**Kick-off: wire-free robotic lawn mower**

We sell garden machines online, straight to owners of medium lawns. They want a battery robot that mows without a buried boundary wire. Plan for 30,000 a year, a retail price of 1,199 euros and a works cost of no more than 420 euros.

**What it must do**
- Keep a 2,000 m² lawn cut, covering all of it every two days in daylight.
- Run 2 hours on a charge, from 18 V, at an average draw of 45 W.
- Work on 25 degree slopes, on damp grass.
- Cut at heights from 25 to 55 mm, set by the owner without tools.
- Along a wall, on one side at least, leave no more than 30 mm uncut.
- Stay within 750 x 490 x 290 mm and 14.5 kg, so that one person can lift it out of its box and put it away.

**Safety and weather**
- EN 50636-2-107. The blades must stand still within 2 s of a press on the stop, a lift or a tilt.
- IP55. It lives outdoors and gets hosed down.

**What it must fit**
- Our charging dock: two sprung contacts 114 mm apart, 150 mm above the ground, reaching up to 60 mm back over the nose. It gives 21 V at 3 A.
- The 35 x 18 mm swinging blades with M4 screws that we already sell as spares.

**Shipping and returns**
- It travels by parcel carrier, so the packed carton must survive a 600 mm drop.
- A return with one damaged outer panel must go back on sale with only that panel changed.
- Owners must be able to change blades and battery without opening the sealed electronics.

**Who makes it**
We have our own assembly lines, moulding shop and toolroom. Regular suppliers cover sheet metal, machining, forging, all kinds of casting, tube work, extrusion, rubber, powder metal, wood, composites, plating, painting, circuit boards and wiring.

## Design

## What 2,000 m² and 25 degrees ask for

A 220 mm cut with a fifth lost to overlap, at 0.45 m/s, covers 0.176 x 0.45 x 3,600 = 285 m²/h, or 570 m² per 2 h run. Four runs cover the lawn. Each uses 45 W x 2 h / 18 V = 5 Ah and is followed by a charge of 5 Ah / 3 A = 1.7 h, so four cycles take about 15 h, which fits into two days.

At 13.1 kg, a 25 degree slope pulls back with 13.1 x 9.81 x sin 25 = 54 N. The grass must give a friction of tan 25 = 0.47 if every wheel drives.

On the level, each front spring carries 8.5 mm x 2.06 N/mm x 108/70 = 27 N at its wheel. With some 15 N of wheel, motor and arm, the front pair holds about two thirds of the weight. Uphill I estimate half.

## Three wheels, all driven

| Question | Chosen | What loses, and why |
|---|---|---|
| Wheels | Two 200 mm front wheels, one steered 94 mm rear wheel | Four fixed wheels drag sideways through the turf in every turn. |
| Drive | All three | With a free castor at the rear, two wheels with half the weight need a friction of about 0.9; wet grass won't give that. |
| Edge | 220 mm disc plus a small disc on the right flank | One central disc leaves 213 - 110 = 103 mm uncut. A disc that leaves 30 mm would be 366 mm across, and run into the rear wheel. |
| Sight | Stereo and depth camera, satellite antenna | A spinning scanner must look out over the roof. It costs more and is the first thing hit in a dropped carton. |
| Height | Knob and cam | A motor adds a drive, a sensor and wiring. The cost aim rules it out. |
| Weather | Sealed hull under a loose cover | A sealed outer body would need a tight joint at every panel that returns may replace. |

The rear wheel turns 90 degrees each way, so the mower pivots about its front axle with all wheels rolling. That is why it is small. The deck's guard ends 65 mm ahead of the steering axis; the axle ends sweep 60 mm, while a 200 mm wheel would sweep 102 mm.

## Force at each axis

| Axis | Needs | Has |
|---|---|---|
| Front wheel | 54 N / 2 x 0.1 m = 2.7 N m if the rear slips | 3 N m, 12 peak |
| Rear wheel | 27 N x 0.047 m = 1.3 N m | 1.5 N m, 5 peak |
| Steering | about 56 N x 0.02 m = 1.1 N m of scrub | 1.3 x 50/20 = 3.2 N m before losses |
| Main disc | about 0.09 N m (25 W at 2,800 rpm, estimate) | 0.23 N m |
| Edge disc | about 0.03 N m (estimate) | 0.05 N m |
| Height knob | 13 N x 40 mm / 5.24 rad = 0.1 N m | a hand |

The wheels' drives are bought, sealed geared hub motors. Only a cable leaves each wheel, so no turning drive shaft has to be sealed where it enters the hull.

The front hubs sit on swing arms on one 12 mm cross shaft. With the mower's whole weight on one wheel, the shaft sees at most 130 N x 115 mm / 170 mm³ = 88 MPa beside its clamp, which stainless 303 takes: it yields at 190 MPa or more.

The steering spindle runs in two 6004 bearings, 18 mm between centres. A side force of 45 N at the ground loads the lower one with about 390 N, far below its static rating of 5 kN.

## Knowing that it has been lifted

Three wheels stand firm without springs. The arms are there mainly to tell: each front wheel drops 5 mm when unloaded, and a magnet on the arm passes a Hall sensor inside the hull. The rear spindle slides 4 mm down in its bearings, and the steering sensor reads that too.

The stop button presses two normally closed switches in series. A press, a lift or a tilt takes the run signal from all five brushless drives, and they brake.

## A deck that sets and floats

The cutter motor stands in a cup on two 8 mm rods, sealed to the hull by a bellows. A finger on the cup rests on the cam, which sets 20 to 60 mm in 5 mm steps over 300 degrees. Since the deck only rests there, it rides up over bumps.

A bump under the guard's front rim, about 142 mm from the rods, would jam the bushes only above a friction of 74 / (2 x 142) = 0.26. I expect 0.15 to 0.2.

The edge disc runs inside a stiff ring, over a comb with 7.5 mm slots. The pod outside may therefore bend without reaching the blades.

## The bumper's share of a knock

At full speed the mower carries 0.5 x 13.1 x 0.45² = 1.3 J. The bumper moves 10 mm against two springs that rise from 10 to 45 N, which takes 0.27 J. Rubber buffers and the braking wheels take the rest. The camera should slow the mower first.

## Pieces and how they are made

At 30,000 a year, moulds and dies pay for themselves on almost everything.

| Pieces | Material | Process | What it asks of the shape |
|---|---|---|---|
| Hull tub and lid | PC-ABS | injection moulding | 3 mm walls, draft, blind bosses |
| Shell, nose panel, rear band, hood | ASA, painted | injection moulding | one draw each; a slide for the shell's rear window |
| Bumper, skirt, rear grip, pod, deck guard | PP | injection moulding | bends in a drop; 2.5 to 3 mm |
| Rims, motor cup, steering gear, cutting disc | PA6-GF30 | injection moulding | ribs instead of thick walls |
| Front tyres | TPE | moulded over the rim | keys in the rim |
| Rear tyre, bellows, head seal | NR, EPDM | pressed | even sections |
| Swing arms, steering housing, heat spreader | aluminium A380 | die casting | draft; only fits and threads are cut |
| Fork | mild steel S235 | progressive die | one 4 mm sheet |
| Spindle, cross shaft | S235, stainless 303 | turning | plain steps |
| Disc hubs | stainless | sintering | flat shapes, flatted bore |
| Blades | stainless 420 | stamped, hardened, ground | the spare we sell |

Bought besides the drives: an 18 V, 6 Ah pack, its sealed socket, the computer, the camera, sealed switches, bearings, rods and connectors.

## Leads through a sealed hull

Three M12 sockets under the floor serve the front hubs and the edge motor. Four M8 sockets and an antenna socket in the lid serve the cover. The front hubs' leads hang in loops that follow the arms. The rear hub's lead runs up the spindle's 9 mm bore.

The battery plugs straight into a sealed socket, bonded into the roof of its bay. With an open slot for leads there, each change of battery would open the hull. Cut off from the hull's vent, the bay has one of its own in its cover.

## Building it, and opening it again

The tub takes the steering, deck, bumper, arms and electronics, and then the lid, with 18 screws. The skirt with the edge cutter, the discs and the wheels follow. The dressed cover goes on last.

- **Blades:** one screw each, 3 mm hex key. At the edge disc the comb comes off first, with three screws.
- **Battery:** from below, behind its own gasketed cover: six screws, then two for the strap, and the pack pulls down off its socket. It lies flush in its bay, so it needs a pull tape stuck to its underside, where 3.5 mm are free above the cover's ribs. The lid stays shut.
- **Outer panels:** six screws from below and five plugs free the cover. The nose panel, front trim and rear band then come off singly, with four screws each.

## Check against the brief

The model that follows still lacks the hubs' brakes, the battery's pull tape, a transistor in place of the charging diode, and the carton with its cushions. They hold up its release, and so do the costing, the buyer's answer on the edge cutter and the parcel carrier's on the battery.

| Target | Verdict |
|---|---|
| No boundary wire | To be tested: the cameras and the satellite receiver have to keep the mower on the lawn |
| 2,000 m² in two days | Met on paper for most lawns, if the draw keeps to 45 W: four runs, about 15 h, plus the slower end of each charge, still to be measured. Ground steeper than about 20 degrees takes up to twice as long, as only the way down is cut. Two 12 h days leave at most 24 - 15 = 9 h for that, so it is missed at the latest where more than 9 / 15 = 60% of the lawn is so steep; whether such ground can be cut both ways across the slope must be tested |
| 2 h at 18 V, 45 W | Missed on the estimates above if the edge disc always runs: 25 W for the main disc, 0.03 N m x 367 rad/s = 11 W for the edge disc and 7.5 W for computer and camera make 43.5 W, before the wheels and all losses. The controller must run the edge disc only along edges; whether the 12.5 W then free are enough is to be tested. At 45 W, 5 Ah would last 90 Wh / 45 W = 2.0 h only while new. The pack has 6 Ah, from ten 18650 cells of 3 Ah in a case of 100 x 72 x 42 mm: 108 Wh / 45 W = 2.4 h when new, and 2 h until it has aged to 83%. Whether that also feeds the coils that hold the hubs' brakes open has to be worked out |
| 25 degree slope | Pull met: 92 N rated against 54 N, with 38 N left for rolling resistance. Grip on damp grass to be tested |
| 25 to 55 mm cut | Met by the main disc: 20 to 60 mm in 5 mm steps. Missed by the edge disc, fixed at 55 mm |
| 30 mm at a wall | Met: 21 mm, on the right |
| 750 x 490 x 290 mm | Met: 680 x 438 x 259 mm |
| 14.5 kg | 13.1 kg as drawn. Whether the hubs' brakes stay within the 1.4 kg left must be checked |
| Blades still in 2 s | To be tested. Estimate for the main disc: 0.27 N m s / 0.5 N m = 0.5 s |
| EN 50636-2-107, IP55 | To be tested |
| Dock | Met in position: contacts 114 mm apart, bare from 145 to 155 mm, 36 mm behind the nose. Not yet met in voltage: five cells in series need 5 x 4.2 = 21 V when full, and the charging diode takes part of the dock's 21 V. A transistor must replace it, or the pack never fills |
| Our blades | Met: eight, on M4 screws |
| 600 mm carton drop | To be tested, once the carton and its cushions are designed: the model has neither |
| Single panels replaceable | Met for the shell, nose panel, front trim, rear band, skirt, pod and rear grip. Missed for the hatch, surround and camera head, which have magnets, a seal, a window or an antenna panel glued on, and for the bumper, which has threaded inserts melted in and a magnet locked in by a ring. Their spares must be stocked with these parts fitted, so that each goes on as one piece |
| Blades and battery without opening the electronics | Blades met. Battery missed until the pack has its pull tape: the lid stays shut, and a sealed socket closes the 28 x 12 mm slot between the battery's bay and the hull, but its grip holds a pack that fingers can't get hold of |
| 420 euros | Not costed, which must be done before release. Served by the hand-set height, the camera instead of a scanner, and cast and moulded parts. The hubs' brakes, the 6 Ah pack and its sealed socket add to it |

Trade-offs, some of which need a change:
- The edge disc stays at 55 mm, so with the lawn set lower its strip stands taller. To the buyer: may it, or is a hand-set height for the edge cutter worth its cost?
- An arm takes its motor's reaction. On the level, 24 N of pull brings it to its droop stop, and less does uphill. From about 20 degrees, and sooner if the rear wheel slips, the controller therefore judges lift from wheel pull and attitude too. It keeps the blades still on every climb that brings an arm near that stop, and lets them cut there only on the way down, when braking keeps the arms off it; this costs mowing time.
- Switched off on a slope, only gear drag holds the mower. It could roll into someone, so each hub needs a spring-applied brake: 2.7 N m at the front, 1.3 N m at the rear, at extra cost and weight. Their room in the hubs, and their coils' share of the 45 W, have to be worked out.
- If all motors peak together they ask for more than the 25 A fuse allows. The controller holds them to 20 A.
- With 18 V x 6 Ah = 108 Wh, the pack is above the 100 Wh up to which lithium-ion batteries travel under eased rules. The carton therefore goes as dangerous goods of class 9, and so does a return with its pack, at extra cost. Whether the parcel carrier takes both has to be settled.

design.py (build123d, millimetres) builds the pieces and their assembly, and ends with product, the parts list, where each made piece names the folder of its shop programs. Part 1 of 5:

FILE: design.py
"""Three-wheeled, wire-free robotic lawn mower. The nose is toward -y; y = 0 lies under the front axle."""
import math
from functools import cache
from itertools import accumulate, pairwise

from build123d import *


WALL, LIGHT_WALL = 3, 2.5
COVE, SMALL_COVE, ROOT = 1.5, 1, 0.75  # inside corners of mouldings: between walls, between light or close walls, and at ribs, bosses and seats
SEAM, GLUE = 0.4, 0.15  # between two covers; play round a bonded magnet
DRAFT, LEAST_DRAFT = math.tan(math.radians(1)), math.tan(math.radians(0.6))
SHUT_OFF = math.tan(math.radians(3.5))  # the lean of an edge at which a mould's steel shuts on steel
GATE_RELIEF = 0.5  # more room where the vestige of a gate faces another piece
BIG, SMALL, BIG_HOLE = 4.2, 2.9, 4.6  # thread-forming screws
SIDES = (1, -1)
FRONT, SIDE = Plane.XZ, Plane.YZ  # heights on these run toward -y and +x

# Wheels
WHEEL_R, TYRE_X, TYRE_W = 100, 188.5, 41
REAR_Y, REAR_R, REAR_W = 383, 47, 62
ARCH_R, ARCH_Z, ARCH_X = 110, 97, 160

# Upper face of the shell, a section at each y: crown z, shoulder x z, valley x z, crest x z, z at DECK_EDGE
DECK_EDGE = 215
DECK_ROWS = [
    (-220, 114, 95, 111, 100, 110.5, 105, 110, 60),
    (-180, 145, 104, 140, 110, 139, 118, 139, 88),
    (-140, 171, 110, 164, 128, 162, 152, 168, 128),
    (-100, 190, 115, 183, 135, 179, 169, 191, 158),
    (-60, 206, 119, 198, 140, 190, 179, 208, 186),
    (-20, 219, 122, 210, 143, 199, 184, 221, 204),
    (20, 230, 125, 221, 146, 205, 183, 223, 204),
    (60, 238, 127, 229, 148, 211, 179, 217, 186),
    (100, 244, 128, 236, 148, 216, 174, 208, 160),
    (140, 248, 128, 240, 148, 221, 168, 203, 143),
    (180, 250, 128, 241, 146, 225, 163, 204, 137),
    (220, 250, 127, 239, 144, 226, 159, 205, 135),
    (260, 248, 125, 237, 141, 225, 155, 207, 133),
    (300, 245, 122, 233, 137, 224, 150, 208, 132),
    (340, 241, 119, 229, 133, 221, 145, 208, 132),
    (380, 236, 116, 223, 129, 217, 140, 207, 132),
    (420, 229, 112, 215, 125, 210, 136, 203, 131),
    (470, 217, 107, 203, 120, 198, 131, 192, 128)]
# Nose, flanks and tail, round the left half: x, y at the hem; then height and inset of the lip, the brow and the waist; inset at FLANK_TOP
HEM_Z, FLANK_FOOT, FLANK_TOP = 108, 96, 254
FLANK_ROWS = [
    (0, -205, 120, 1.5, 133, 9, 175, 34, 38),
    (60, -202, 120, 1.5, 133, 9, 175, 34, 38),
    (110, -194, 120, 1.5, 133, 8.5, 175, 32, 36),
    (152, -178, 120, 2.5, 133, 8, 175, 29, 33),
    (183, -155, 120, 4, 133, 9.5, 175, 29.5, 34),
    (203, -130, 120, 3, 133, 8, 175, 26.5, 32),
    (210, -98, 120, 1, 133, 3.4, 175, 14.5, 22),
    (210.5, -50, 120, 0.5, 134, 1, 182, 3.5, 8),
    (210.5, 10, 121, 0.5, 135, 1, 192, 3.5, 7),
    (209, 70, 122, 0.6, 136, 1.4, 198, 7.5, 14),
    (203, 140, 123, 0.8, 137, 4, 202, 21, 35),
    (193, 230, 124, 0.8, 139, 6, 204, 24, 38),
    (180, 320, 125, 0.8, 141, 6.5, 202, 22, 36),
    (169, 378, 118, 0.6, 133, 4, 193, 17, 35),
    (152, 414, 114, 0.4, 125, 3.6, 184, 13, 39),
    (118, 440, 133, 1.4, 142.5, 5.6, 183, 10, 42),
    (64, 457, 141, 1.8, 149, 6.5, 185, 9, 42),
    (0, 463, 141, 1.8, 149, 6.5, 186, 9, 42)]
# Cuts in the skin as seen from the front or the rear, left half: x, z, corner radius
TRIM = [(0, 124), (112, 124, 150), (171.6, 135.4, 14), (185.3, 171.3, 0.4), (183.2, 170.3, 3), (120, 131.6, 40), (0, 130.2)]
TRIM_FIELD = [(122, 129.5, 0.4), (168, 139, 8), (176.5, 162, 0.4)]
TRIM_SEAT = [(0, 123.6), (112, 123.6, 150), (171.9, 135.1, 14), (186.4, 173), (186.3, 200), (0, 200)]
NOSE = [(0, 90), (230, 90), (230, 181), (183, 171, 5), (120, 132.8, 40), (0, 131.6)]
SCOOP, LAMP_LENS = [(0, 100), (108, 100), (150, 118.5, 0.8), (0, 118.5)], [(0, 125.8), (25.5, 125.8, 0.8), (25.5, 128.4, 0.8), (0, 128.4)]
SCOOP_DEPTH = 0.8
BAND = [(0, 190), (74, 188.4, 12), (95, 201.7, 10), (145, 184.3, 2), (150.3, 190, 2), (131, 204.6, 60), (80, 217.3, 200), (0, 223.3, 600)]
BAND_TIPS = 384  # y of the land that ends each tip under the shell's skin
TAIL_NOTCH = [(0, 90), (146, 90), (104, 137, 14), (0, 137)]
TAIL_LIP = [(0, 2.2), (3, 2), (9, -1)]  # the raised lip round the notch: how far from its edge, how far proud of the skin
# The spoiler on the rear band, a section at each x: y and z of its edge
SPOILER = [(-136, 405.5, 196), (-103, 427.5, 207), (-55, 440.5, 214.5), (0, 444.5, 217), (55, 440.5, 214.5), (103, 427.5, 207), (136, 405.5, 196)]

# Surround: its top as rows of y, z on the centre line and the fall at x = 120
CROWN_ROWS = [(-180, 152, 7), (-140, 178, 8), (-100, 197, 8), (-60, 213, 8), (-20, 226, 9), (20, 237, 8.5), (60, 245, 8), (100, 251, 7), (140, 254.5, 7), (180, 255.5, 7.5),
              (220, 254.5, 9), (260, 251.5, 10), (300, 247.5, 11.5), (340, 242.5, 12), (380, 237, 13), (420, 229.8, 15), (460, 220, 16)]
SURROUND = [(0, -135, 173.5), (45, -133, 173.5), (72, -128, 174), (86, -114, 180), (92, -85, 191), (97, -45, 205), (101, 0, 219), (105, 60, 232), (107, 120, 241),
            (107, 190, 243.5), (103, 280, 238.5), (98, 340, 233), (93, 380, 228), (85, 398, 225.5), (68, 407, 227.5), (35, 411, 230), (0, 412, 230.5)]  # its seam: x, y, z
HATCH = [(0, 185, 300), (68, 194, 14), (61, 375, 2), (37, 375, 4), (25, 356, 6), (0, 356)]
HATCH_WELL = [(0, 183, 300), (69, 192.2, 13), (61, 400, 16), (0, 403, 400)]
BUTTON = [(0, 376.5), (60.6, 376.5, 6), (59.8, 399, 15), (0, 402, 400)]

HINGE_Y, HINGE_Z, HINGE_D, SADDLE_X = 207, 245, 6, 71
HATCH_OPEN, HATCH_REST, CATCH_GAP = 108, (54, 350, 232.5), 2  # a magnet in each of its rests keeps it shut
BUTTON_Y, BUTTON_TRAVEL, BUTTON_TAB, BUTTON_SPRING_TOP = 389, 3, (64, 228.5), 239
POST_X, POST_D, POST_TOP = 30, 7, 238.5  # the button's sleeves hang over two posts, so no water stands in its guides
SWITCH_X, SWITCH_D, PLUNGER_TOP = 13, 12, 229  # each switch opens at 1 mm; a press on the button's very end gives the nearer one 2.4
RAIN_AT, RAIN_FLOOR, RAIN_PITCH = (-81, 266), 240.5, 12
# Fixings of the covers
TOWERS = [(157, -100, 169), (157, 130, 194), (136, 378, 192)]  # x, y, z of the seat
TYRE_ROOM = 1.3  # between a front tyre and the foot of the tower beside it
BRACKETS = [(82, -75, 187, 94), (94, 110, 233, 107), (86, 340, 226, 98)]  # x, y, z of the seat, x of the seam
NOSE_TABS = [(36, -181, 127.3, 114.5), (130, -149, 133, 117)]  # x, y of the front face, z of the trim's screw and of the panel's
TAIL_TABS = [(50, 428, 200), (122, 403, 201)]  # x, y of the rear face, z of the screw

# Bumper, left half in three runs (middle, slant, corner block): x, y, z of the crease, inset at BUMPER_FOOT
BUMPER_RUNS = [[(0, -217, 101, 20), (52, -215, 101, 20), (103, -208, 101, 20)],
               [(103, -208, 101, 20), (125, -202, 86, 16), (147, -193, 71, 11)],
               [(147, -193, 71, 11), (187, -167, 71, 11), (207, -141, 71, 9), (213, -111, 71, 8)]]
BUMPER_FRONT = [(0, 107.2), (230, 107.2), (230, 64), (137, 64, 8), (101, 82, 10), (0, 82)]
BUMPER_FOOT, BUMPER_END, BUMPER_NOSE = 55, -113, 222
BUMPER_LEDGE = [(0, -204, 500), (110, -192, 150), (182, -153, 60), (200, -127, 40), (203, -80), (0, -80)]  # its top runs in under the nose
BUMPER_TRAVEL, BUMPER_POST_Z, BUMPER_POST_D = 10, 93, 12  # it is sensed after 3, and ends just short of the tyres and the nose
BUFFER_D, BUFFER_L, BUFFER_STEM, BUFFER_SQUEEZE = 9, 8, 5.5, 4
GUIDE_X, GUIDE_Z, GUIDE_SEAT, GUIDE_LUGS, GUIDE_HOLE, GUIDE_SLOT = 152, 88, -160, (-129.5, -111.5), 6.5, 9.5
CORNER_STOP, MIDDLE_STOP = (140, 97), (40, 95)
# Skirt and rear grip
SKIRT = [(0, 80), (207, 80), (181, 434, 82), (0, 475, 480)]
POD_TURN = math.degrees(math.atan2(SKIRT[1][0] - SKIRT[2][0], SKIRT[2][1] - SKIRT[1][1]))
SKIRT_FRONT, SKIRT_LOW, SKIRT_CREASE, SKIRT_TOP = 112, 48, 94, 106
SKIRT_HEM = [(0, 0), (230, 0), (230, SKIRT_LOW), (64, SKIRT_LOW, 5), (55, 32, 6), (0, 32)]
SKIRT_OPENING = [(0, 60), (114, 60), (114, 322, 15), (74, 385, 15), (74, 435), (0, 435)]
SKIRT_SCREWS = [(126, 135), (118, 352), (88, 402)]
HAND_RECESS, RECESS_BACK = [(0, 73), (58, 73, 6), (93, 115), (0, 115)], 442
GRIP = [(0, 380), (138, 380), (138, 417, 5), (108, 438, 70), (0, 462, 330)]
GRIP_HEM = [(0, 80), (160, 80), (160, 107.5), (74, 107.5, 4), (66, 98, 4), (0, 98)]
GRIP_SCREW, GRIP_FRONT, GRIP_RIBS = (62, 420), 412, [(28, 425), (53, 413), (71, 413)]
BRUSH_X, BRUSH_Y = 183, (122, 134)

# Camera head
HEAD = [(0, -118), (70, -118, 16), (66.5, -6, 8), (48, 10, 5), (47, 44, 14), (0, 44)]
HEAD_FOOT, HEAD_TOP, HEAD_FACE_WALL = 180, 245.5, 4.2
HEAD_PADS = [(58, -85, 196, 204.5), (56, -18, 219.5, 226.5)]  # x, y, underside, top
HEAD_GAP, HEAD_SEAL_T, HEAD_SEAL_INSETS = 1.2, 1.5, (0.9, 4.4)
HEAD_WELL, HEAD_WELL_Z, HEAD_GROMMETS = (-19, 19, -80, -60), 200, [(-9, -70), (9, -70)]
HOOD = [(0, -137, 500), (72.5, -131, 18), (69.5, -5), (52, 14), (0, 14)]
HOOD_TOP = 255.5
HOOD_HEM = [(-145, 246), (-129, 246), (-106, 228), (-5, 241), (9, 246.2), (80, 246.2), (80, 200), (-145, 200)]  # y, z
HOOD_SCREWS, CARRIER_SCREWS = [(50, -104), (56, -45)], [(38, -80), (38, -34)]
TONGUE = [(0, -52), (53, -52, 24), (52, 52, 22), (0, 52)]
TONGUE_AT = Pos(0, 4, 255.5) * Rot(-3.5, 0, 0)
PANEL, PANEL_T = [(0, -41), (44, -41, 17), (42, 37, 15), (0, 37)], 1.5
WINDOW = [(0, 199.5), (16, 199.5, 3), (18, 197.5, 3), (55, 197.5, 12), (39, 239.5, 10), (0, 239.5)]
WINDOW_SEAT, WINDOW_T, LENS_X, LENS_Z = -114.6, 2, 30, 208
CARRIER_Y, CARRIER_Z, CARRIER_FOOT, CARRIER_END, CARRIER_W, CARRIER_T = -96, 233, 203, -26, 92, 2
CARRIER_CORNER, CAMERA_SCREW, ANTENNA_Y = 3, (38, 214), -56
# Charging contacts, about their own upright
CONTACT_X, CONTACT_Y, CONTACT_SEAT, CONTACT_EAR, FIN_T = 57, -167, 139, 11.5, 2.5
PLINTH = [(-5.5, -16, 4), (5.5, -16, 4), (5.5, 15, 4), (-5.5, 15, 4)]
FIN = [(-14, 139, 1.5), (-14, 155, 2), (-3, 166.5, 3), (6, 166.5, 3), (12, 162, 2), (12, 139, 1.5), (5.5, 139, 1.5), (5.5, 125, 2), (-5.5, 125, 2), (-5.5, 139, 1.5)]
FIN_HOLES = [(0, 130.5, 3.2), (1, 148, 5)]  # terminal; key for the plastic

# Chassis tub and lid
RIM = [(0, -142), (72, -142, 150), (142, -133, 18), (142, -62, 9), (116, -48, 12), (116, 52, 12), (138, 68, 12), (138, 335, 40), (94, 432, 25), (0, 432)]
BELLY_Z, FLOOR_Z, RIM_Z, LID_Z, FLANGE_W, GROOVE_Z = 60, 120, 140, 220, 7, 136
HULL_X, HULL_WING, HULL_REAR = 84, -98, 76
CHIN = [(-113, BELLY_Z), (-103, 50), (-165, 50), (-165, 112)]  # y, z
VENT_Y, VENT_Z = -125, 82
LID_SIDE = [(-160, 100), (-160, 142.5), (62, LID_Z, 30), (404, LID_Z, 6), (445, 158.5), (445, 100)]
LID_FRONT = [(0, 100), (150, 100), (150, 168), (78, LID_Z, 8), (0, LID_Z)]
LID_SCREWS = [(36, -152.5), (102, -148.8), (152.5, -76), (126.5, 10), (148.5, 95), (148.5, 190), (148.5, 285), (120, 400), (45, 442.5)]
# Every lead crosses the hull in a sealed panel socket: its thread, pitch, nut across flats and plug's height
PORTS = {"Motor": (12, 1, 16, 24), "Lid": (8, 0.5, 11, 19), "Antenna": (6.35, 0.7, 8, 16)}
MOTOR_PORTS = [(102, 72, 90), (-102, 72, 90), (-100, 262, 90)]  # x, y and the way that the plug's lead leaves: left hub, right hub, edge motor
LID_PORTS, ANTENNA_PORT, PORT_Y = {"rain": -48, "charge": -24, "camera": 0, "headlight": 48}, 24, 80
HUB_LEAD, REAR_LEAD, EDGE_LEAD, LAMP_LEAD, LID_LEAD, GROMMET_HOLE = 5, 4, 4, 2.5, 2, 10
BAY_Y, BAY_STEP, BAY_LEDGE, BAY_ROOF = 11, 68.5, 73, 117
PACK_PLUG_Y, BAY_SOCKET_H, BAY_VENT = -29, 10, (30, 0)  # the plug and the vent are placed from the middle of the bay
PACK, PACK_PAD, BAY_COVER, STRAP_X, BAY_SCREW = (100, 72, 42), (60, 20, 3), (150, 106), 58, (71, 48.5)
BAY_SCREWS = [(k * BAY_SCREW[0], BAY_Y + s * BAY_SCREW[1]) for k in (-1, 0, 1) for s in SIDES]
BOARD_T, MAIN_BOARD, MAIN_BOARD_Z, MAIN_BOARD_SCREWS = 1.6, (-80, 80, -10, 126), 131, [(44, 0), (70, 117)]
NOSE_BOARD, NOSE_BOARD_Z, NOSE_BOARD_SCREWS = (-118, 118, -131, -102.5), 86, [(30, -117), (90, -117)]
SOCKETS = {"battery": (2, 6), "left hub": (64, 16), "right hub": (-64, 16), "nose": (26, 0), "computer": (30, 68), "charge": (-28, 2), "rain": (-50, 95), "headlight": (50, 95),
           "cutter": (-64, 46), "edge": (-64, 70), "rear hub": (64, 70), "steering": (48, 116), "encoder": (-54, 116), "display": (-35, 116), "stop": (-15, 116)}
NOSE_SOCKET = (45, -113)
# The computer hangs through a window of the lid on a finned plate, which stands in the open air under the shell
SPREADER_Y, SPREADER, SPREADER_Z, SPREADER_T, SPREADER_WINDOW, SPREADER_SEAL_W = 134, (130, 76), 222, 3.5, (86, 60), 7
SPREADER_FINS, FIN_PITCH, FIN_TOP = 10, 10, 242
SPREADER_RIB_Z, SPREADER_RIB_T = 208, 1.8  # a rib under the lid backs the gasket, and joins the four bosses
SPREADER_SCREWS, COMPUTER_SCREWS = ([(x, SPREADER_Y + s * y) for s in SIDES] for x, y in ((57, 26), (35, 22)))
DISPLAY_Y, DISPLAY_WINDOW = 338, (80, 34)
FLOOR_RIB_Z, CROSS_RIB, LONG_RIBS = 107, (124, 332), [(52, 410), (88, 402)]  # stiffen the floor round the steering

# Front suspension: both arms swing on one cross shaft
PIVOT_Y, PIVOT_Z, SHAFT_D, SHAFT_X = -70, 69, 12, 131
SHAFT_THREAD, SHAFT_DRILLED, CAP_FLOOR = 12, 17.5, 3.2
KNUCKLE_D, KNUCKLE_X, BUSH_D, BUSH_L, BUSH_FLANGE, BUSH_FLANGE_D = 31, (86, 122), 19, 6, 1.5, 23
ARM_X, ARM_HALF, HUB_X, AXLE_D, AXLE_FLATS = 106, 9, 132, 12, 10
AXLE_AT = (-PIVOT_Y, WHEEL_R - PIVOT_Z)
ARM = [(-6, -11, 6), (119, -9, 2.5), (119, 5, 2.5), (92, 5, 5), (76, 40, 8), (58, 38, 8), (-9, 11, 6)]  # y, z from the pivot
LIFT_MAGNET, AXLE_BOSS_D, SPRING_SEAT = (-19, 24), 26, (108, 5)
AXLE_L, AXLE_POCKET_D, HUB_LEAD_Y = 12, 18.4, 24
ARM_HORN, HORN_TOP = [(-13, -2), (-23.3, 22.5, 8), (-22, 33.5, 2), (-7, 33.5, 2), (5, 12)], 33.5  # as it stands when the wheel hangs
DROOP, BUMP_SEAT, BUMP_PAD = 4, 2, (8, 4)  # degrees; the ring under the floor and the rubber buffer in it
BUMP = math.degrees(math.asin((FLOOR_Z - BUMP_SEAT - AXLE_BOSS_D / 2 - PIVOT_Z) / math.hypot(*AXLE_AT)) - math.atan2(AXLE_AT[1], AXLE_AT[0]))
BUMP_PAD_Y = PIVOT_Y + math.hypot(*AXLE_AT) * math.cos(math.radians(BUMP) + math.atan2(AXLE_AT[1], AXLE_AT[0]))
CLAMP_X, CLAMP_PITCH, CLAMP_SEAT = 66, 28, 66.7
# Front wheel, about its own axis with +z outward and 0 in the middle of the tread
LUGS, SPOKES, BAND_R, RING_R, COVER_R = 24, 5, 91, 87, 84.3
HUB_FACE, HUB_PILOT, HUB_SCREW_R, COVER_PEG_R, RING_Z, RIM_RIB_TOP = 1.5, 6.5, 35, 58, 15.5, -12
COVER_PEG_HOLE = 4.8  # the pegs only clock the cover, and have room for the shrinkage of both mouldings
TYRE_SEAT = [(83.5, -TYRE_W / 2), (84.2, RING_Z, SMALL_COVE), (RING_R, RING_Z), (RING_R - 0.1, TYRE_W / 2)]
SPOKE_MOUTH = [(23, -11), (72, -32), (79, -6), (77, 18), (23, 11)]
SPOKE_FLOOR = [(27, -3), (69, -9), (72, 0), (71, 12), (27, 7)]
SPOKE_GROOVE, HUB_RING = [(27, 14), (77, 20.8), (76.6, 22.8), (26.8, 15.6)], (42, 38.6)
# Steering, about its own upright
FORK_X, FORK_Z, FORK_T, FORK_W, FORK_BEND, FORK_END = 35, 114, 4, 48, 5, 18
LEAD_SLOT, LEAD_SLOT_TOP, LEAD_X, LEAD_CLIP = 6, 70, 41.6, (18, 28, 106)  # the hub's lead comes out through a leg, and runs up outside it
SPINDLE_D, SPINDLE_BORE, SPINDLE_FLATS, SPINDLE_TOP, TRACK_D = 20, 9, 17, 194, 25
SPINDLE_SEAT, REAR_DROP = SPINDLE_D - 0.04, 4  # the greased spindle slides in its bearings, and drops when the tail is lifted
NUT_D, NUT_PITCH, RELIEF_D, RELIEF_W = 16, 1.5, 13.7, 2.5
BEARING_D, BEARING_W, BEARING_Z = 42, 12, (133, 151)
BEARING_SEAT = BEARING_D - 0.02  # N7
PLATE_Z, PLATE_T = 162, 4
HOUSING_SCREWS = [(-34, -24), (-34, 24), (20, 34), (20, -34)]
MODULE, GEAR_TEETH, PINION_TEETH, GEAR_Z, GEAR_W = 1.5, 50, 20, 176, 8
PINION_X = MODULE * (GEAR_TEETH + PINION_TEETH) / 2
GEARMOTOR_SCREWS = [(PINION_X + s * 14, y) for s in SIDES for y in (12, -30)]
ENCODER_SCREWS = [(-32, s * 11) for s in SIDES]
REAR_LUGS = 12
# Deck, drawn at its greatest cutting height, about its own upright
DECK_Y, CUT_Z, CUT_R, LIFT, FLOAT = 200, 60, 110, 40, 8
BLADES, BLADE_L, BLADE_W, BLADE_T, BLADE_REACH, BLADE_HOLE, BLADE_BEVEL = 6, 35, 18, 0.6, 26, 6.2, 2
BLADE_SHOULDER, DISC_R, DISC_Z, DISC_SCREW_R = 1.2, 95, 62, 16
MOTOR_SHAFT, SHAFT_FLAT, MOTOR_SCREW_R = 8, 3, 19
D_BORE = (MOTOR_SHAFT + 0.06, SHAFT_FLAT + 0.03)
CUP_D, CUP_Z, CUP_TOP, ROD_AT, ROD_D, ROD_L, ROD_Z = 65, 86, 198, (73, 25), 8, 140, 94
ROD_FLOAT = 1  # both rods guide; the right one stands in slots, and finds the pitch of the bushes by itself
ROD_END_GAP, ROD_PAD = 2.8, (7, 4)  # a foam pad over each rod takes up the tolerance of its length
ROD_LEAD_IN = 2  # the lid finds the rods blind
SLEEVE_Z, SLEEVE_D, SLEEVE_BORE, SLEEVE_BUSH = (143, 215), 15.6, 10, (15, 1, 9)  # a bush at each end: flange, its thickness, length in the bore
SLEEVE_WELL, WEB_SPREAD = 18.4, 19  # each sleeve runs into a well of the tub and a dome of the lid, and stands on two webs so many degrees aside
RING_SCREW_R, RING_SCREW_ANGLES = 68, (0, 57, 123, 180, 237, 303)  # the rear pair leaves room for the height cam
DECK_RIB_X, DECK_RIB_Y, DECK_RIB_Z = 55, 66, 110  # a rib ahead of the bellows ring and one behind it back the seal, and end level with the ring
CAM_Y, CAM_R, CAM_Z, CAM_HIGH, CAM_TURN, CAM_STEPS, STEM_D = 282, 32, 124, 174, 300, 8, 12
KNOB_D, KNOB_Z, DETENT_R, BALL_D, DETENT_FLOOR, DETENT_MOUTH = 48, 220.5, 17, 5, 209, 224.9  # the well opens under the knob, above the water on the lid
# Edge cutter
EDGE_AT, EDGE_Z, EDGE_R, EDGE_PLATE, EDGE_MOTOR_R = (-156, 290), 55, 48, 66, 12.5
EDGE_RING, COMB_Z, COMB_BAR, COMB_SLOT = (53.5, 56), (45.5, 50), 3, 7.5  # the ring stands 4 clear of a swung blade; no finger passes the comb
COMB_SCREWS, COMB_EAR = (59.5, (0, 105, -105)), 2.5  # radius and angles
EDGE_SCREWS = [(34, 0), (-8, 42), (-8, -42)]
POD_Y, POD_Z, POD_SCREWS = 245, 78, (-70, 20, 100)
POD_SIDE = [(-117, -41, 5), (123, -41, 5), (123, -28, 3), (118, -22, 3), (118, 7, 4), (112, 20, 5), (-105, 23, 5), (-117, 10, 5)]  # along the skirt, up
POD_SECTION = [(-50, -20), (-50, 17), (-36, 30.5, 5), (-28, 30.5, 3), (-20, 23, 3), (7, 23, 4), (35, 11), (35, -20)]  # up, outward
POD_CORNER, POD_RIBS, POD_SEAM = [(-135, 9), (-95, 44.6), (-135, 44.6)], range(-10, 7, 3), -31  # the bevelled rear corner, its grooves, and the seam of the foot
POD_WINDOW = [(-108, -5), (53, -5), (51, 15.5, 5), (-106, 27, 5)]  # lets the grass rise into the blades


# ---------------------------------------------------------------- shapes that many pieces use
def both(half):
    """A whole outline from its left half; a point on the centre line without a radius is no corner."""
    return [p for p in half if p[0] or len(p) > 2] + [(-p[0], *p[1:]) for p in half[::-1] if p[0]]


def oblong(u0, u1, v0, v1, r=0):
    return [(u0, v0, r), (u1, v0, r), (u1, v1, r), (u0, v1, r)]


def pairs(places):
    return [(s * p[0], *p[1:]) for p in places for s in SIDES]


def on_circle(r, degrees, centre=(0, 0)):
    return centre[0] + r * math.cos(math.radians(degrees)), centre[1] + r * math.sin(math.radians(degrees))


def border(points, inset=0, h=0):
    """The lines and arcs of an outline of (u, v, corner radius) at height h, moved inward by inset."""
    spots = [Vector(p[0], p[1], h) for p in points]
    inward = Vector(0, 0, math.copysign(1, sum(a.cross(b).Z for a, b in pairwise(spots + spots[:1]))))
    corners = []
    for k, spot in enumerate(spots):
        a, b = (spot - spots[k - 1]).normalized(), (spots[(k + 1) % len(spots)] - spot).normalized()
        spot += inward.cross(a + b) * (inset / (1 + a.dot(b)))
        r = points[k][2] if len(points[k]) > 2 else 0
        r = r and max(r - math.copysign(1, a.cross(b).dot(inward)) * inset, 0.3)
        reach = r * math.tan(math.radians(a.get_angle(b)) / 2)
        corners.append((spot - a * reach, a, spot + b * reach, r))
    edges = []
    for (start, way, end, r), (following, onward, *_) in pairwise(corners + corners[:1]):
        assert (following - end).dot(onward) > 0, f"no room for the radii near {end}"
        if r:
            edges.append(Edge.make_tangent_arc(start, way, end))
        edges.append(Edge.make_line(end, following))
    return edges


def outline(points, inset=0, h=0):
    return Face(Wire(border(points, inset, h)))


def prism(points, h0, h1, plane=Plane.XY, inset=0):
    return plane * Solid.extrude(outline(points, inset, h0), (0, 0, h1 - h0))


def stack(points, *levels, plane=Plane.XY):
    """A drafted or bevelled body: one outline at several levels (height, inset)."""
    rims = [border(points, inset, h) for h, inset in levels]
    faces = [Face(Wire(rims[0])), Face(Wire(rims[-1]))]
    for low, high in pairwise(rims):
        for a, b in zip(low, high):
            if a.geom_type == GeomType.LINE:
                faces.append(Face(Wire.make_polygon([a @ 0, a @ 1, b @ 1, b @ 0])))
            elif math.dist(tuple(a.arc_center)[:2], tuple(b.arc_center)[:2]) < 1e-6:
                up = (a @ 0 - a.arc_center).cross(a % 0)
                faces.append(Face.revolve(Edge.make_line(a @ 0, b @ 0), math.degrees(a.length / a.radius), Axis(a.arc_center, up)))
            else:
                faces.append(Face.make_surface_from_curves(a, b))
    return plane * Solid(Shell(faces))


def drafted(points, h0, h1, inset=0, plane=Plane.XY, draft=DRAFT):
    """The outline at h0, narrowing toward h1."""
    return stack(points, (h0, inset), (h1, inset + abs(h1 - h0) * draft), plane=plane)


def turned(profile, at=(0, 0), plane=Plane.XY):
    """A body of revolution from its half section (radius, height, corner radius)."""
    return plane * Pos(*at[:2]) * Solid.revolve(Plane.XZ * outline(profile), 360, Axis.Z)


def peg(d, h0, h1, at=(0, 0), plane=Plane.XY, draft=DRAFT):
    """A boss or a cored hole: d across at h0, narrowing toward h1; a negative draft widens it."""
    return turned([(0, h0), (d / 2, h0), (d / 2 - abs(h1 - h0) * draft, h1), (0, h1)], at, plane)


def rod(d, h0, h1, at=(0, 0), plane=Plane.XY):
    return peg(d, h0, h1, at, plane, 0)


def tube(d, bore, h0, h1):
    return turned(oblong(bore / 2, d / 2, h0, h1))


def block(x0, x1, y0, y1, z0, z1):
    return prism(oblong(x0, x1, y0, y1), z0, z1)


def boss(size, seat, root, at=(0, 0), plane=Plane.XY):
    """A boss for a thread-forming screw, from its seat to its root in a wall."""
    return peg(2.1 * size, seat, root, at, plane, -LEAST_DRAFT)


def pilot(size, seat, end, at=(0, 0), plane=Plane.XY):
    """Its cored hole, with a lead-in."""
    way, r = math.copysign(1, end - seat), 0.4 * size
    return turned([(0, seat), (r + 0.4, seat), (r, seat + way * 0.5), (r - abs(end - seat) * LEAST_DRAFT, end), (0, end)], at, plane)


def clearance(size, h0, h1, at=(0, 0), plane=Plane.XY):
    return rod(size + 0.4, h0, h1, at, plane)


def sector(r0, r1, h0, h1, start, angle, at=(0, 0)):
    return Pos(*at) * Rot(0, 0, start) * Solid.revolve(Plane.XZ * outline(oblong(r0, r1, h0, h1)), angle, Axis.Z)


def around(count, shape, start=0):
    return [Rot(0, 0, start + k * 360 / count) * shape for k in range(count)]


def flatted(d, flat, h0, h1, two=False):
    """A shaft or bore with a flat toward +y, or with one on each side."""
    return (rod(d, h0, h1) & block(-d, d, -flat if two else -d, flat, min(h0, h1) - 1, max(h0, h1) + 1)).solid()


def within(body, shapes):
    """Bosses and ribs, cut off where they would come through a wall."""
    return [solid for shape in shapes for solid in (shape & body).solids()]


def rooted(body, shapes, way=(0, 0, 1)):
    """The same for small ones on a sculpted wall: each ends flat, along the wall that it meets."""
    meets = [body.find_intersection_points(Axis(shape.center() + Vector(way) * 300, -Vector(way)))[0] for shape in shapes]
    return [shape.split(Plane(spot, z_dir=normal), Keep.BOTTOM) for shape, (spot, normal) in zip(shapes, meets)]


def notches(body, room=False):
    """The sharp inside corners of a body; or, if it is a room, those that it leaves in the piece that it is cut from."""
    sides = {}
    for face in body.faces():
        for edge in face.edges():
            sides.setdefault(edge, []).append((face.normal_at(edge @ 0.5), edge % 0.5))
    return ShapeList(edge for edge, ((one, way), *others) in sides.items() if others and one.cross(others[0][0]).dot(way if room else -way) > 0.3)


def level(edges, *heights):
    """Those that lie flat at one of these heights."""
    return ShapeList(edge for edge in edges if any(abs((edge @ 0).Z - z) + abs((edge @ 0.5).Z - z) < 0.01 for z in heights))


def involute(teeth, h, backlash, start=0):
    """The face of a spur gear of MODULE with 20 degree flanks."""
    pitch, pressure = MODULE * teeth / 2, math.radians(20)
    base, root, tip = pitch * math.cos(pressure), pitch - 1.25 * MODULE, pitch + MODULE
    roll = lambda angle: math.tan(angle) - angle
    half = lambda r: math.degrees((math.pi * MODULE - backlash) / (4 * pitch) + roll(pressure) - roll(math.acos(min(base / r, 1))))
    low, edges = max(base, root), []
    for k in range(teeth):
        spot = lambda r, side, n=k: (*on_circle(r, start + n * 360 / teeth + side * half(r)), h)
        for side in SIDES:
            edges.append(Edge.make_three_point_arc(spot(low, side), spot(pitch, side), spot(tip, side)))
            if root < low:
                edges.append(Edge.make_line(spot(root, side), spot(low, side)))
        edges += [Edge.make_line(spot(tip, -1), spot(tip, 1)), Edge.make_line(spot(root, 1), spot(root, -1, k + 1))]
    return Face(Wire(edges))


# ---------------------------------------------------------------- the skin
def steepness(rows, k, column):
    a, b = rows[max(k - 1, 0)], rows[min(k + 1, len(rows) - 1)]
    return (b[column] - a[column]) / (b[0] - a[0])


@cache
def deck(wall=0):
    """All that lies under the shell's upper face, or a wall's thickness below it."""
    sections = []
    for k, (y, crown, xs, zs, xv, zv, xc, zc, ze) in enumerate(DECK_ROWS):
        fall, rise, flank = (zv - zs) / (xv - xs), (zc - zv) / (xc - xv), (ze - zc) / (DECK_EDGE - xc)
        sink = lambda column, *slopes: wall * sum(math.hypot(1, steepness(DECK_ROWS, k, column), s) for s in slopes) / len(slopes)
        crown, zs, zv, zc, ze = crown - sink(1, 0), zs - sink(3, 0, fall), zv - sink(5, fall, rise), zc - sink(7, rise, flank), ze - sink(7, flank)
        edges = [Edge.make_bezier((-xs, y, zs), (0, y, 2 * crown - zs), (xs, y, zs)), Edge.make_line((-DECK_EDGE, y, 20), (DECK_EDGE, y, 20))]
        for s in SIDES:
            edges += [Edge.make_bezier((s * xs, y, zs), (s * xv, y, zv), (s * xc, y, zc)), Edge.make_line((s * xc, y, zc), (s * DECK_EDGE, y, ze)),
                      Edge.make_line((s * DECK_EDGE, y, ze), (s * DECK_EDGE, y, 20))]
        sections.append(Wire(edges))
    return Solid.make_loft(sections)


def girdle(half, levels):
    """A body through closed curves: each row of the left half gives a spot in plan, and levels(row) its heights and insets."""
    rows = half + [(-r[0], *r[1:]) for r in half[-2:0:-1]]
    plan, count, widest = [Vector(r[0], r[1]) for r in rows], len(rows), len(half) // 2 - 1
    steps = [(b - a).length for a, b in pairwise(plan + plan[:1])]
    spots = []
    for k, row in enumerate(rows):
        along = (plan[k] - plan[k - 1]).normalized() + (plan[(k + 1) % count] - plan[k]).normalized()
        inward = Vector(0, 0, 1).cross(along).normalized()
        spots.append([plan[k] + inward * inset + Vector(0, 0, z) for z, inset in levels(row)])

    def curve(ring, first, last):
        ways = [(ring[k + 1] - ring[k - 1]) / (steps[k] + steps[k - 1]) for k in (first, last)]
        runs = list(accumulate((steps[k] for k in range(first, last)), initial=0))
        return Edge.make_spline([ring[k] for k in range(first, last + 1)], ways, parameters=runs, scale=False)

    return Solid.make_loft([Wire([curve(ring, -widest, widest), curve(ring, widest, count - widest)]) for ring in zip(*spots)], ruled=True)


def flank_levels(row, wall):
    steps = [(FLANK_FOOT - wall, 0), *zip(row[2:8:2], row[3:8:2]), (FLANK_TOP + wall, row[8])]
    return [(z, inset + wall * math.hypot(1, steepness(steps, n, 1))) for n, (z, inset) in enumerate(steps)]


@cache
def flanks(wall=0):
    """All that lies inside the nose, the flanks and the tail."""
    return girdle(FLANK_ROWS, lambda row: flank_levels(row, wall))


@cache
def skin(wall=0):
    return (deck(wall) & flanks(wall)).solid()


@cache
def crown(wall=0):
    """All that lies under the top of the surround and the hatch."""
    sections = []
    for k, (y, z, fall) in enumerate(CROWN_ROWS):
        z -= wall * math.hypot(1, steepness(CROWN_ROWS, k, 1))
        corners = [(120, y, z - fall), (120, y, 100 - wall), (-120, y, 100 - wall), (-120, y, z - fall)]
        sections.append(Wire([Edge.make_bezier(corners[3], (0, y, z + fall), corners[0]), *(Edge.make_line(a, b) for a, b in pairwise(corners))]))
    return Solid.make_loft(sections)


# ---------------------------------------------------------------- shell and what dresses it
def arches():
    return [rod(2 * ARCH_R, s * ARCH_X, s * 300, (0, ARCH_Z), SIDE) for s in SIDES]


def nose_cut():
    return prism(both(NOSE), 60, 300, FRONT)


def nose_hem():
    return prism([(-260, HEM_Z - 150 * LEAST_DRAFT), (-60, HEM_Z + 50 * LEAST_DRAFT), (-60, 60), (-260, 60)], -300, 300, SIDE)


def trim_cut(points):
    return drafted(both(points), 100, 215, 0.05, FRONT, -LEAST_DRAFT)


def tail_cut():
    return prism(both(TAIL_NOTCH), -400, -560, FRONT)


def band_cut(inset=0):
    return drafted(both(BAND), -365, -495, inset, FRONT, -LEAST_DRAFT)


def tab(x, y0, y1, low, slot_top):
    """A tab that hangs from the shell, with a slot for screws that lie along y."""
    plate = drafted(oblong(x - 7, x + 7, y0, y1, 1), low, 240, 0.1, draft=-LEAST_DRAFT / 1.1)
    return plate - prism([(x - 1.9, low - 1), (x + 1.9, low - 1), (x + 1.65, slot_top + 1.8, 1.5), (x - 1.65, slot_top + 1.8, 1.5)], -y0 + 3, -y1 - 3, FRONT)


def tab_face(y, low, z, way):
    """Where the drafted face of a tab lies at the height of a screw."""
    return y + way * ((z - low) * LEAST_DRAFT / 1.1 - 0.1)


NOSE_TAB_LOW, TAIL_TAB_LOW, TAB_T = 109.5, 195, 2.8


def bracket(x, y, z, seam, low, high):
    side = math.copysign(1, x)
    return drafted(oblong(x - side * 5, side * (seam + 3.4), y - 10, y + 10, 2), z + low, z + high, draft=-DRAFT)


def top_opening():
    """The opening for the surround; it leaves the brackets' feet standing."""
    opening = girdle(SURROUND, lambda row: [(150, (row[2] + 4 - 150) * SHUT_OFF - 0.7), (row[2] + 4, -0.7), (270, -1.2)])
    return opening.cut(*[drafted(oblong(x - 25, x + 25, y - 13, y + 13), z, 140, draft=-SHUT_OFF) for x, y, z, _ in pairs(BRACKETS)])


SHELL_TOP, GATE_X, GATE_Y = 243.2, 107.9, 179  # a flat land for a gate at the highest point of each shoulder
SURROUND_GATE_Y = 160


def gate_bridge():
    """The steel that carries the runner across the opening; the notches that it leaves also clear the surround's gate."""
    return drafted(oblong(-GATE_X, GATE_X, SURROUND_GATE_Y - 8, GATE_Y + 8), SHELL_TOP + 1, 140, draft=-SHUT_OFF)


def above_shell():
    return block(-150, 150, 100, 260, SHELL_TOP, 300)


def plinth_holes():
    return [Pos(s * CONTACT_X, CONTACT_Y) * drafted(PLINTH, 130, 170, -0.2, draft=-LEAST_DRAFT) for s in SIDES]


def contact_screws():
    return [(a * CONTACT_X + b * CONTACT_EAR, CONTACT_Y) for a in SIDES for b in SIDES]


def shell_fittings():
    fittings = [boss(BIG, z, z + 30, (x, y)) for x, y, z in pairs(TOWERS)] + [boss(SMALL, CONTACT_SEAT, 160, at) for at in contact_screws()]
    fittings += [tab(x, y, y + TAB_T, NOSE_TAB_LOW, z) for x, y, z, _ in pairs(NOSE_TABS)]
    fittings += [drafted(oblong(x + math.copysign(4.9, x), x + math.copysign(7.3, x), y + 0.9, y + 8.4, 0.8), NOSE_TAB_LOW + 1, 240, draft=-LEAST_DRAFT) for x, y, *_ in pairs(NOSE_TABS[:1])]  # flanges against a knock on the nose
    fittings += [tab(x, y - TAB_T, y, TAIL_TAB_LOW, z) for x, y, z in pairs(TAIL_TABS)]
    return rooted(deck(WALL / 2), fittings + [bracket(*place, -WALL, 20) for place in pairs(BRACKETS)])


def shell_holes():
    holes = [pilot(BIG, z, z + 13, (x, y)) for x, y, z in pairs(TOWERS)] + [pilot(SMALL, CONTACT_SEAT, CONTACT_SEAT + 9, at) for at in contact_screws()]
    return holes + [clearance(SMALL, z - WALL, z, (x, y)) for x, y, z, _ in pairs(BRACKETS)]


@cache
def tail_lip():
    """Follows the notch from hem to hem."""
    (x0, z0), (x1, z1, _) = TAIL_NOTCH[1:3]
    slant = Vector(x1 - x0, 0, z1 - z0).normalized()
    half = [Vector(x0, 0, z0) + slant * run for run in (20, 31, 42, 52, 59)] + [Vector(x, 0, z1) for x in (100, 91, 70, 40, 0)]
    path = half + [Vector(-p.X, 0, p.Z) for p in half[-2::-1]]
    sections = []
    for k, spot in enumerate(path):
        away = (path[min(k + 1, len(path) - 1)] - path[max(k - 1, 0)]).normalized().cross(Vector(0, -1, 0))
        on_skin = lambda far: flanks().find_intersection_points(Axis(spot + away * far + Vector(0, 600, 0), (0, -1, 0)))[0][0]
        sections.append(Wire.make_polygon([on_skin(far) + Vector(0, proud, 0) for far, proud in [(-3, -1.5), (-3, TAIL_LIP[0][1]), *TAIL_LIP[1:]]]))
    return Solid.make_loft(sections, ruled=True)


@cache
def shell_body():
    return (skin() + tail_lip()).solid()


def make_shell():
    with BuildPart() as shell:
        add(shell_body())
        add(skin(WALL), mode=Mode.SUBTRACT)
        add([block(-300, 300, -300, 600, 0, HEM_Z), *arches()], mode=Mode.SUBTRACT)
        add([nose_cut(), tail_cut(), band_cut()], mode=Mode.SUBTRACT)
        add(shell_fittings())
        add(top_opening(), mode=Mode.SUBTRACT)
        add(above_shell(), mode=Mode.SUBTRACT)
        add([gate_bridge(), *shell_holes(), *plinth_holes()], mode=Mode.SUBTRACT)
    return shell.part


def nose_bosses(column):
    """Bosses and their cored holes behind the trim (0) or the nose panel (1)."""
    seats = [((x, zs[column]), -tab_face(y, NOSE_TAB_LOW, zs[column], -1)) for x, y, *zs in pairs(NOSE_TABS)]
    return rooted(flanks(WALL / 2), [boss(SMALL, h, h + 45, at, FRONT) for at, h in seats], (0, -1, 0)), [pilot(SMALL, h, h + (13 if abs(at[0]) < 100 else 24), at, FRONT) for at, h in seats]


def make_nose_panel():
    bosses, holes = nose_bosses(1)
    with BuildPart() as panel:
        add(skin() & drafted(both(NOSE), 70, 215, SEAM / 2, FRONT, LEAST_DRAFT))
        add(skin(WALL), mode=Mode.SUBTRACT)
        add([nose_hem(), *arches()], mode=Mode.SUBTRACT)
        add(trim_cut(TRIM_SEAT), mode=Mode.SUBTRACT)
        add(prism(both(SCOOP), 100, 300, FRONT) - flanks(SCOOP_DEPTH), mode=Mode.SUBTRACT)
        add(bosses)
        add(holes, mode=Mode.SUBTRACT)
    return panel.part


def make_front_trim():
    """The pale light guide across the nose; a raised rim runs round the sunk field at each end."""
    bosses, holes = nose_bosses(0)
    with BuildPart() as trim:
        add(skin() & trim_cut(TRIM))
        add(skin(WALL), mode=Mode.SUBTRACT)
        fields = [prism([(s * x, *rest) for x, *rest in TRIM_FIELD], 100, 300, FRONT) for s in SIDES]
        add([field - flanks(0.8) for field in [*fields, prism(both(LAMP_LENS), 100, 300, FRONT)]], mode=Mode.SUBTRACT)
        add(bosses)
        add(holes, mode=Mode.SUBTRACT)
    return trim.part


def spoiler(wall=0):
    sections = [Wire.make_polygon([(x, y - 1.1 * wall + dy, z - wall / 3 + dz) for dy, dz in ((0, 0), (-16, 6), (-7, -12))]) for x, y, z in SPOILER]
    return Solid.make_loft(sections)

def make_rear_band():
    seats = [((x, z), -tab_face(y, TAIL_TAB_LOW, z, 1)) for x, y, z in pairs(TAIL_TABS)]
    room = spoiler(WALL)
    with BuildPart() as band:
        add(flanks() & band_cut(SEAM))
        add(flanks(WALL), mode=Mode.SUBTRACT)
        add(spoiler() - flanks(WALL / 2))
        add(room.fillet(SMALL_COVE, room.edges().sort_by(Axis.Y)[-1:]), mode=Mode.SUBTRACT)
        fillet(notches(band.part).filter_by(lambda edge: edge.length > 200).sort_by(Axis.Z)[0], SMALL_COVE)
        add(block(-160, 160, 360, BAND_TIPS, 170, 230), mode=Mode.SUBTRACT)
        add(rooted(flanks(WALL / 2), [boss(SMALL, h, h - 25, at, FRONT) for at, h in seats], (0, 1, 0)))
        add([pilot(SMALL, h, h - 9, at, FRONT) for at, h in seats], mode=Mode.SUBTRACT)
    return band.part


@cache
def surround_body(wall=0):
    bevel = girdle(SURROUND, lambda row: [(145 - wall, wall), (row[2] + 0.4 - wall / 3, wall), (row[2] + 16 - wall / 3, 12 + wall), (275 + wall, 12 + wall)])
    return (bevel & crown(wall)).solid()


def rain_pocket(wall=0):
    x, y = RAIN_AT
    return stack(oblong(x - 6, x + 6, y - 11, y + 11, 5.5), (RAIN_FLOOR - wall, -wall / 2), (RAIN_FLOOR + 9, -3 - wall))


def head_well(wall=0):
    """A flat floor under the camera head, for the grommets of its two leads."""
    return drafted(oblong(*HEAD_WELL, 6), HEAD_WELL_Z - wall, 225, -0.8 * wall, draft=-DRAFT)


def make_surround():
    (x_rain, y_rain), room = RAIN_AT, surround_body(LIGHT_WALL)
    with BuildPart() as surround:
        add(surround_body())
        add(room.fillet(COVE, notches(room, True).sort_by(Axis.Z)[-2:]), mode=Mode.SUBTRACT)
        add(deck(WALL), mode=Mode.SUBTRACT)
        fittings = [boss(SMALL, z, z + 25, (x, y)) for x, y, z, _ in pairs(BRACKETS)] + [rain_pocket(LIGHT_WALL)]
        fittings += [peg(4, HINGE_Z + HINGE_D / 2 + 0.6, 260, (s * (SADDLE_X + 1), HINGE_Y), draft=-DRAFT) for s in SIDES]  # keep the hatch's pins down
        fittings += [peg(4, BUTTON_TAB[1], 240, (s * BUTTON_TAB[0], BUTTON_Y - 4), draft=-DRAFT) for s in SIDES]  # upper stops of the button
        add(rooted(crown(LIGHT_WALL / 2), fittings + [head_well(WALL)]))
        add([turned([(0, low), (5, low), (5.2, (low + top) / 2), (5, top), (0, top)], (x, y)) for x, y, low, top in pairs(HEAD_PADS)])
        add([prism(both(HATCH_WELL), 215, 270), head_well(), rain_pocket()], mode=Mode.SUBTRACT)
        add(drafted(oblong(x_rain - 6.5, x_rain + 6.5, y_rain - 1, y_rain + 1, 0.6), RAIN_FLOOR - 1, RAIN_FLOOR + 5))
        holes = [pilot(SMALL, z, z + 8.3, (x, y)) for x, y, z, _ in pairs(BRACKETS)]
        holes += [peg(BIG + 0.6, top, low, (x, y), draft=LEAST_DRAFT) for x, y, low, top in pairs(HEAD_PADS)]
        holes += [rod(GROMMET_HOLE, HEAD_WELL_Z - 4, HEAD_WELL_Z + 1, at) for at in HEAD_GROMMETS]
        holes += [rod(3.2, RAIN_FLOOR - 3, RAIN_FLOOR + 1, (x_rain, y_rain + s * RAIN_PITCH / 2)) for s in SIDES]
        add(holes, mode=Mode.SUBTRACT)
    return surround.part


def make_hatch():
    x_rest, y_rest, z_rest = HATCH_REST
    cheek = [(HINGE_Y - 4, HINGE_Z - 4.2, 3.6), (HINGE_Y + 30, HINGE_Z - 5), (HINGE_Y + 110, 236), (HINGE_Y + 110, 241), (HINGE_Y + 55, 247.2), (HINGE_Y + 15, 250.4), (HINGE_Y - 6, 251)]
    with BuildPart() as hatch:
        add(crown() & prism(both(HATCH), 215, 270))
        add(crown(LIGHT_WALL), mode=Mode.SUBTRACT)
        add([(prism(cheek, s * 58, s * 68, SIDE) & drafted(both(HATCH), 253, 234, 0.1)) - drafted(both(HATCH), 234, 253, 3.3) for s in SIDES])
        fillet(notches(hatch.part).filter_by(lambda edge: edge.length > 100).sort_by(Axis.X)[1:-1], SMALL_COVE)
        add([rod(HINGE_D, s * 65, s * (SADDLE_X + 3), (HINGE_Y, HINGE_Z), SIDE) for s in SIDES])
        add([peg(9, z_rest, z_rest + 5, (s * x_rest, y_rest), draft=-DRAFT) for s in SIDES])
        add([rod(6 + GLUE, z_rest, z_rest + 3, (s * x_rest, y_rest)) for s in SIDES], mode=Mode.SUBTRACT)
    return hatch.part


def button_body(wall=0):
    top = [(0, -50), (70, -50), (70, -7.5), (47, -5.5, 5), (37, 0, 6), (0, 0)]
    cap = Pos(0, BUTTON_Y, 244.5) * Rot(-11, 0, 0) * prism(both(top), -30, 30, FRONT, wall)
    return (stack(both(BUTTON), (BUTTON_TAB[1] - 2.5 - wall, wall), (234 - wall / 4, wall + 0.2), (250, wall + 3.5)) & cap).solid()


def cross(span, t, foot, at):
    """Two ribs that cross, hanging from the top of the button."""
    x, y = at
    return [drafted(oblong(x - u / 2, x + u / 2, y - v / 2, y + v / 2), foot, 250, draft=-LEAST_DRAFT) for u, v in ((span, t), (t, span))]


def make_stop_button():
    """It bottoms on the tops of the posts, inside its sleeves."""
    x_tab, z_tab = BUTTON_TAB
    foot, posts = z_tab - 2.5, pairs([(POST_X, BUTTON_Y)])
    with BuildPart() as button:
        add(button_body())
        add([drafted(oblong(s * 59, s * (x_tab + 2), BUTTON_Y - 8, BUTTON_Y, 1), foot, z_tab) for s in SIDES])
        add(button_body(2), mode=Mode.SUBTRACT)
        fillet(notches(button.part).filter_by_position(Axis.Z, z_tab + 5, 250), SMALL_COVE)
        sleeves = [peg(POST_D + 3, foot + 0.5, 250, at, draft=-LEAST_DRAFT) for at in posts]
        seats = [rib for at in posts for rib in cross(POST_D + 6, 1.1, BUTTON_SPRING_TOP, at)]
        pushers = [rib for at in pairs([(SWITCH_X, BUTTON_Y)]) for rib in cross(8, 1.1, PLUNGER_TOP, at)]
        add(rooted(button_body(1), sleeves + seats + pushers))
        add([peg(POST_D + 0.45, foot, POST_TOP + BUTTON_TRAVEL, at, draft=LEAST_DRAFT) for at in posts], mode=Mode.SUBTRACT)
    return button.part


def make_contact_fin():
    with BuildPart() as fin:
        with BuildSketch(SIDE.offset(-FIN_T / 2)):
            add(outline(FIN))
            for y, z, d in FIN_HOLES:
                with Locations((y, z)):
                    Circle(d / 2, mode=Mode.SUBTRACT)
        extrude(amount=FIN_T, dir=(1, 0, 0))
    return fin.part


def make_contact_holder():
    """Moulded round the fin."""
    with BuildPart() as holder:
        add(drafted(PLINTH, CONTACT_SEAT - WALL, 170, draft=LEAST_DRAFT))
        add(prism([(-20, 140.7), (20, 168.5), (20, 180), (-20, 180)], -10, 10, SIDE), mode=Mode.SUBTRACT)
        add(drafted(oblong(-CONTACT_EAR - 4.5, CONTACT_EAR + 4.5, -4.5, 4.5, 4), CONTACT_SEAT - WALL, CONTACT_SEAT))
        add([clearance(SMALL, 130, 145, (s * CONTACT_EAR, 0)) for s in SIDES], mode=Mode.SUBTRACT)
        add(make_contact_fin(), mode=Mode.SUBTRACT)
    return holder.part


# ---------------------------------------------------------------- camera head
def head_body(wall=0):
    face = HEAD_FACE_WALL - LIGHT_WALL if wall == LIGHT_WALL else 0
    plan = [(x, y + face * (y < -100), *r) for x, y, *r in HEAD]
    return stack(both(plan), (HEAD_FOOT - wall, wall), (241.5 - wall / 2, wall + 1.1), (HEAD_TOP - wall, 4.5 + wall / 2))


def window_recess():
    return stack(both(WINDOW), (-WINDOW_SEAT, -0.15), (-WINDOW_SEAT + 1.6, -0.2), (-WINDOW_SEAT + 4, -2.2), plane=FRONT)


def make_camera_housing():
    roof = HEAD_TOP - LIGHT_WALL
    with BuildPart() as housing:
        add(head_body())
        add(head_body(LIGHT_WALL), mode=Mode.SUBTRACT)
        add(crown(-HEAD_GAP), mode=Mode.SUBTRACT)
        add([boss(BIG, top, roof + 0.5, (x, y)) for x, y, _, top in pairs(HEAD_PADS)])
        add([boss(SMALL, CARRIER_Z, roof + 1, at) for at in pairs(CARRIER_SCREWS)])
        add([window_recess(), prism(both(WINDOW), -WINDOW_SEAT - 3, -WINDOW_SEAT + 1, FRONT, 2)], mode=Mode.SUBTRACT)
        gate_notch = oblong(-4.5, 4.5, WINDOW[-1][1] - 1, WINDOW[-1][1] + 0.15 + GATE_RELIEF)  # clears the window's gate, under the visor
        add(drafted(gate_notch, -WINDOW_SEAT, -WINDOW_SEAT + 4, plane=FRONT, draft=-2 * DRAFT), mode=Mode.SUBTRACT)
        holes = [pilot(BIG, top, top + 15, (x, y)) for x, y, _, top in pairs(HEAD_PADS)]
        holes += [peg(5.2, HEAD_TOP + 1, top + 17.5, (x, y), draft=LEAST_DRAFT) for x, y, _, top in pairs(HEAD_PADS[:1])]  # cores out the long bosses
        holes += [pilot(SMALL, CARRIER_Z, roof, at) for at in pairs(CARRIER_SCREWS)]
        holes += [clearance(SMALL, roof - 1, HEAD_TOP + 1, at) for at in pairs(HOOD_SCREWS)]
        add(holes, mode=Mode.SUBTRACT)
    return housing.part


def make_head_seal():
    """Bonded to the surround, and squeezed by a fifth under the rim of the camera housing."""
    outer, inner = (prism(both(HEAD), 170 - k, 260 + k, inset=inset) for k, inset in enumerate(HEAD_SEAL_INSETS))
    with BuildPart() as seal:
        add((outer - inner) & crown(-HEAD_SEAL_T))
        add(crown(), mode=Mode.SUBTRACT)
    return seal.part


def make_camera_window():
    with BuildPart() as window:
        add(drafted(both(WINDOW), -WINDOW_SEAT, -WINDOW_SEAT + WINDOW_T, plane=FRONT, draft=2 * DRAFT))
    return window.part


def hood_bodies(wall=0):
    visor = stack(both(HOOD), (220 - wall, wall), (245 - 0.4 * wall, 0.6 + wall), (HOOD_TOP - wall, 10 + 0.4 * wall))
    tongue = stack(both(TONGUE), (-12 - wall, wall - 0.5), (-2.5 - wall, wall + 0.4), (-1.4 * wall, 3 + 0.6 * wall))
    return visor, TONGUE_AT * tongue


def make_camera_hood():
    with BuildPart() as hood:
        add(hood_bodies())
        add([room.fillet(SMALL_COVE, notches(room, True)) for room in hood_bodies(2.4)], mode=Mode.SUBTRACT)
        add(prism(HOOD_HEM, -100, 100, SIDE), mode=Mode.SUBTRACT)
        add(TONGUE_AT * stack(both(PANEL), (-PANEL_T, -0.2), (1, -0.5)), mode=Mode.SUBTRACT)
        add(TONGUE_AT * drafted(oblong(-4, 4, PANEL[0][1] - 0.2 - GATE_RELIEF, PANEL[0][1] + 2), -PANEL_T, 1, draft=-6 * DRAFT), mode=Mode.SUBTRACT)  # clears the panel's gate
        add([boss(SMALL, HEAD_TOP, HOOD_TOP - 1.5, at) for at in pairs(HOOD_SCREWS)])
        add([pilot(SMALL, HEAD_TOP, HOOD_TOP - 2, at) for at in pairs(HOOD_SCREWS)], mode=Mode.SUBTRACT)
    return hood.part


def make_antenna_panel():
    with BuildPart() as panel:
        add(drafted(both(PANEL), 0, PANEL_T, draft=2 * DRAFT))
    return panel.part


def make_camera_carrier():
    """Holds the cameras square, and is the ground plane of the satellite antenna."""
    t, y, z = CARRIER_T, CARRIER_Y, CARRIER_Z
    with BuildPart() as carrier:
        add(prism([(y, CARRIER_FOOT), (y + t, CARRIER_FOOT), (y + t, z - t, t), (CARRIER_END, z - t), (CARRIER_END, z), (y, z, 2 * t)], -CARRIER_W / 2, CARRIER_W / 2, SIDE))
        add(prism(oblong(-CARRIER_W / 2, CARRIER_W / 2, y - 10, CARRIER_END, CARRIER_CORNER), CARRIER_FOOT - 1, z + 1), mode=Mode.INTERSECT)
        add(prism(oblong(-CARRIER_W / 2, CARRIER_W / 2, CARRIER_FOOT, z + 10, CARRIER_CORNER), 0, 10 - y, FRONT), mode=Mode.INTERSECT)
        add([rod(3.4, z - 3, z + 1, at) for at in pairs(CARRIER_SCREWS)], mode=Mode.SUBTRACT)
        add([rod(3.4, -y + 1, -y - 3, at, FRONT) for at in pairs([CAMERA_SCREW])], mode=Mode.SUBTRACT)
        add([rod(12, -y + 1, -y - 3, (0, CAMERA_SCREW[1]), FRONT), rod(6, z - 3, z + 1, (0, ANTENNA_Y))], mode=Mode.SUBTRACT)  # for the leads
    return carrier.part


# ---------------------------------------------------------------- bumper, skirt, grip and pod
def bumper_body(wall=0):
    half = [row for run in BUMPER_RUNS for row in run[:-1]] + BUMPER_RUNS[-1][-1:]
    rows = [(-r[0], *r[1:]) for r in half[:0:-1]] + half
    plan = [Vector(r[0], r[1]) for r in rows]
    spots = []
    for k, (x, y, crease, foot) in enumerate(rows):
        inward = Vector(0, 0, 1).cross(plan[min(k + 1, len(rows) - 1)] - plan[max(k - 1, 0)]).normalized()
        levels = [(BUMPER_FOOT - wall, foot + 1.6 * wall), (crease + wall / 4, wall), (103.5 - wall / 4, wall + (103 - crease) / 22), (109 + wall, 6.5 + 2.3 * wall)]
        spots.append([plan[k] + inward * inset + Vector(0, 0, z) for z, inset in levels])
    breaks = [0, 3, 5, 9, 11, 14]
    wires = []
    for ring in zip(*spots):
        back = [ring[-1], Vector(ring[-1].X, -90 + wall, ring[-1].Z), Vector(ring[0].X, -90 + wall, ring[0].Z), ring[0]]
        wires.append(Wire([Edge.make_spline(list(ring[a:b + 1])) for a, b in pairwise(breaks)] + [Edge.make_line(a, b) for a, b in pairwise(back)]))
    return Solid.make_loft(wires, ruled=True)


BUMPER_POST_END = RIM[0][1] + (RIM_Z - BUMPER_POST_Z - BUMPER_POST_D / 2) * DRAFT - BUMPER_TRAVEL
BUMPER_MAGNET_Y = BUMPER_POST_END - 4.5
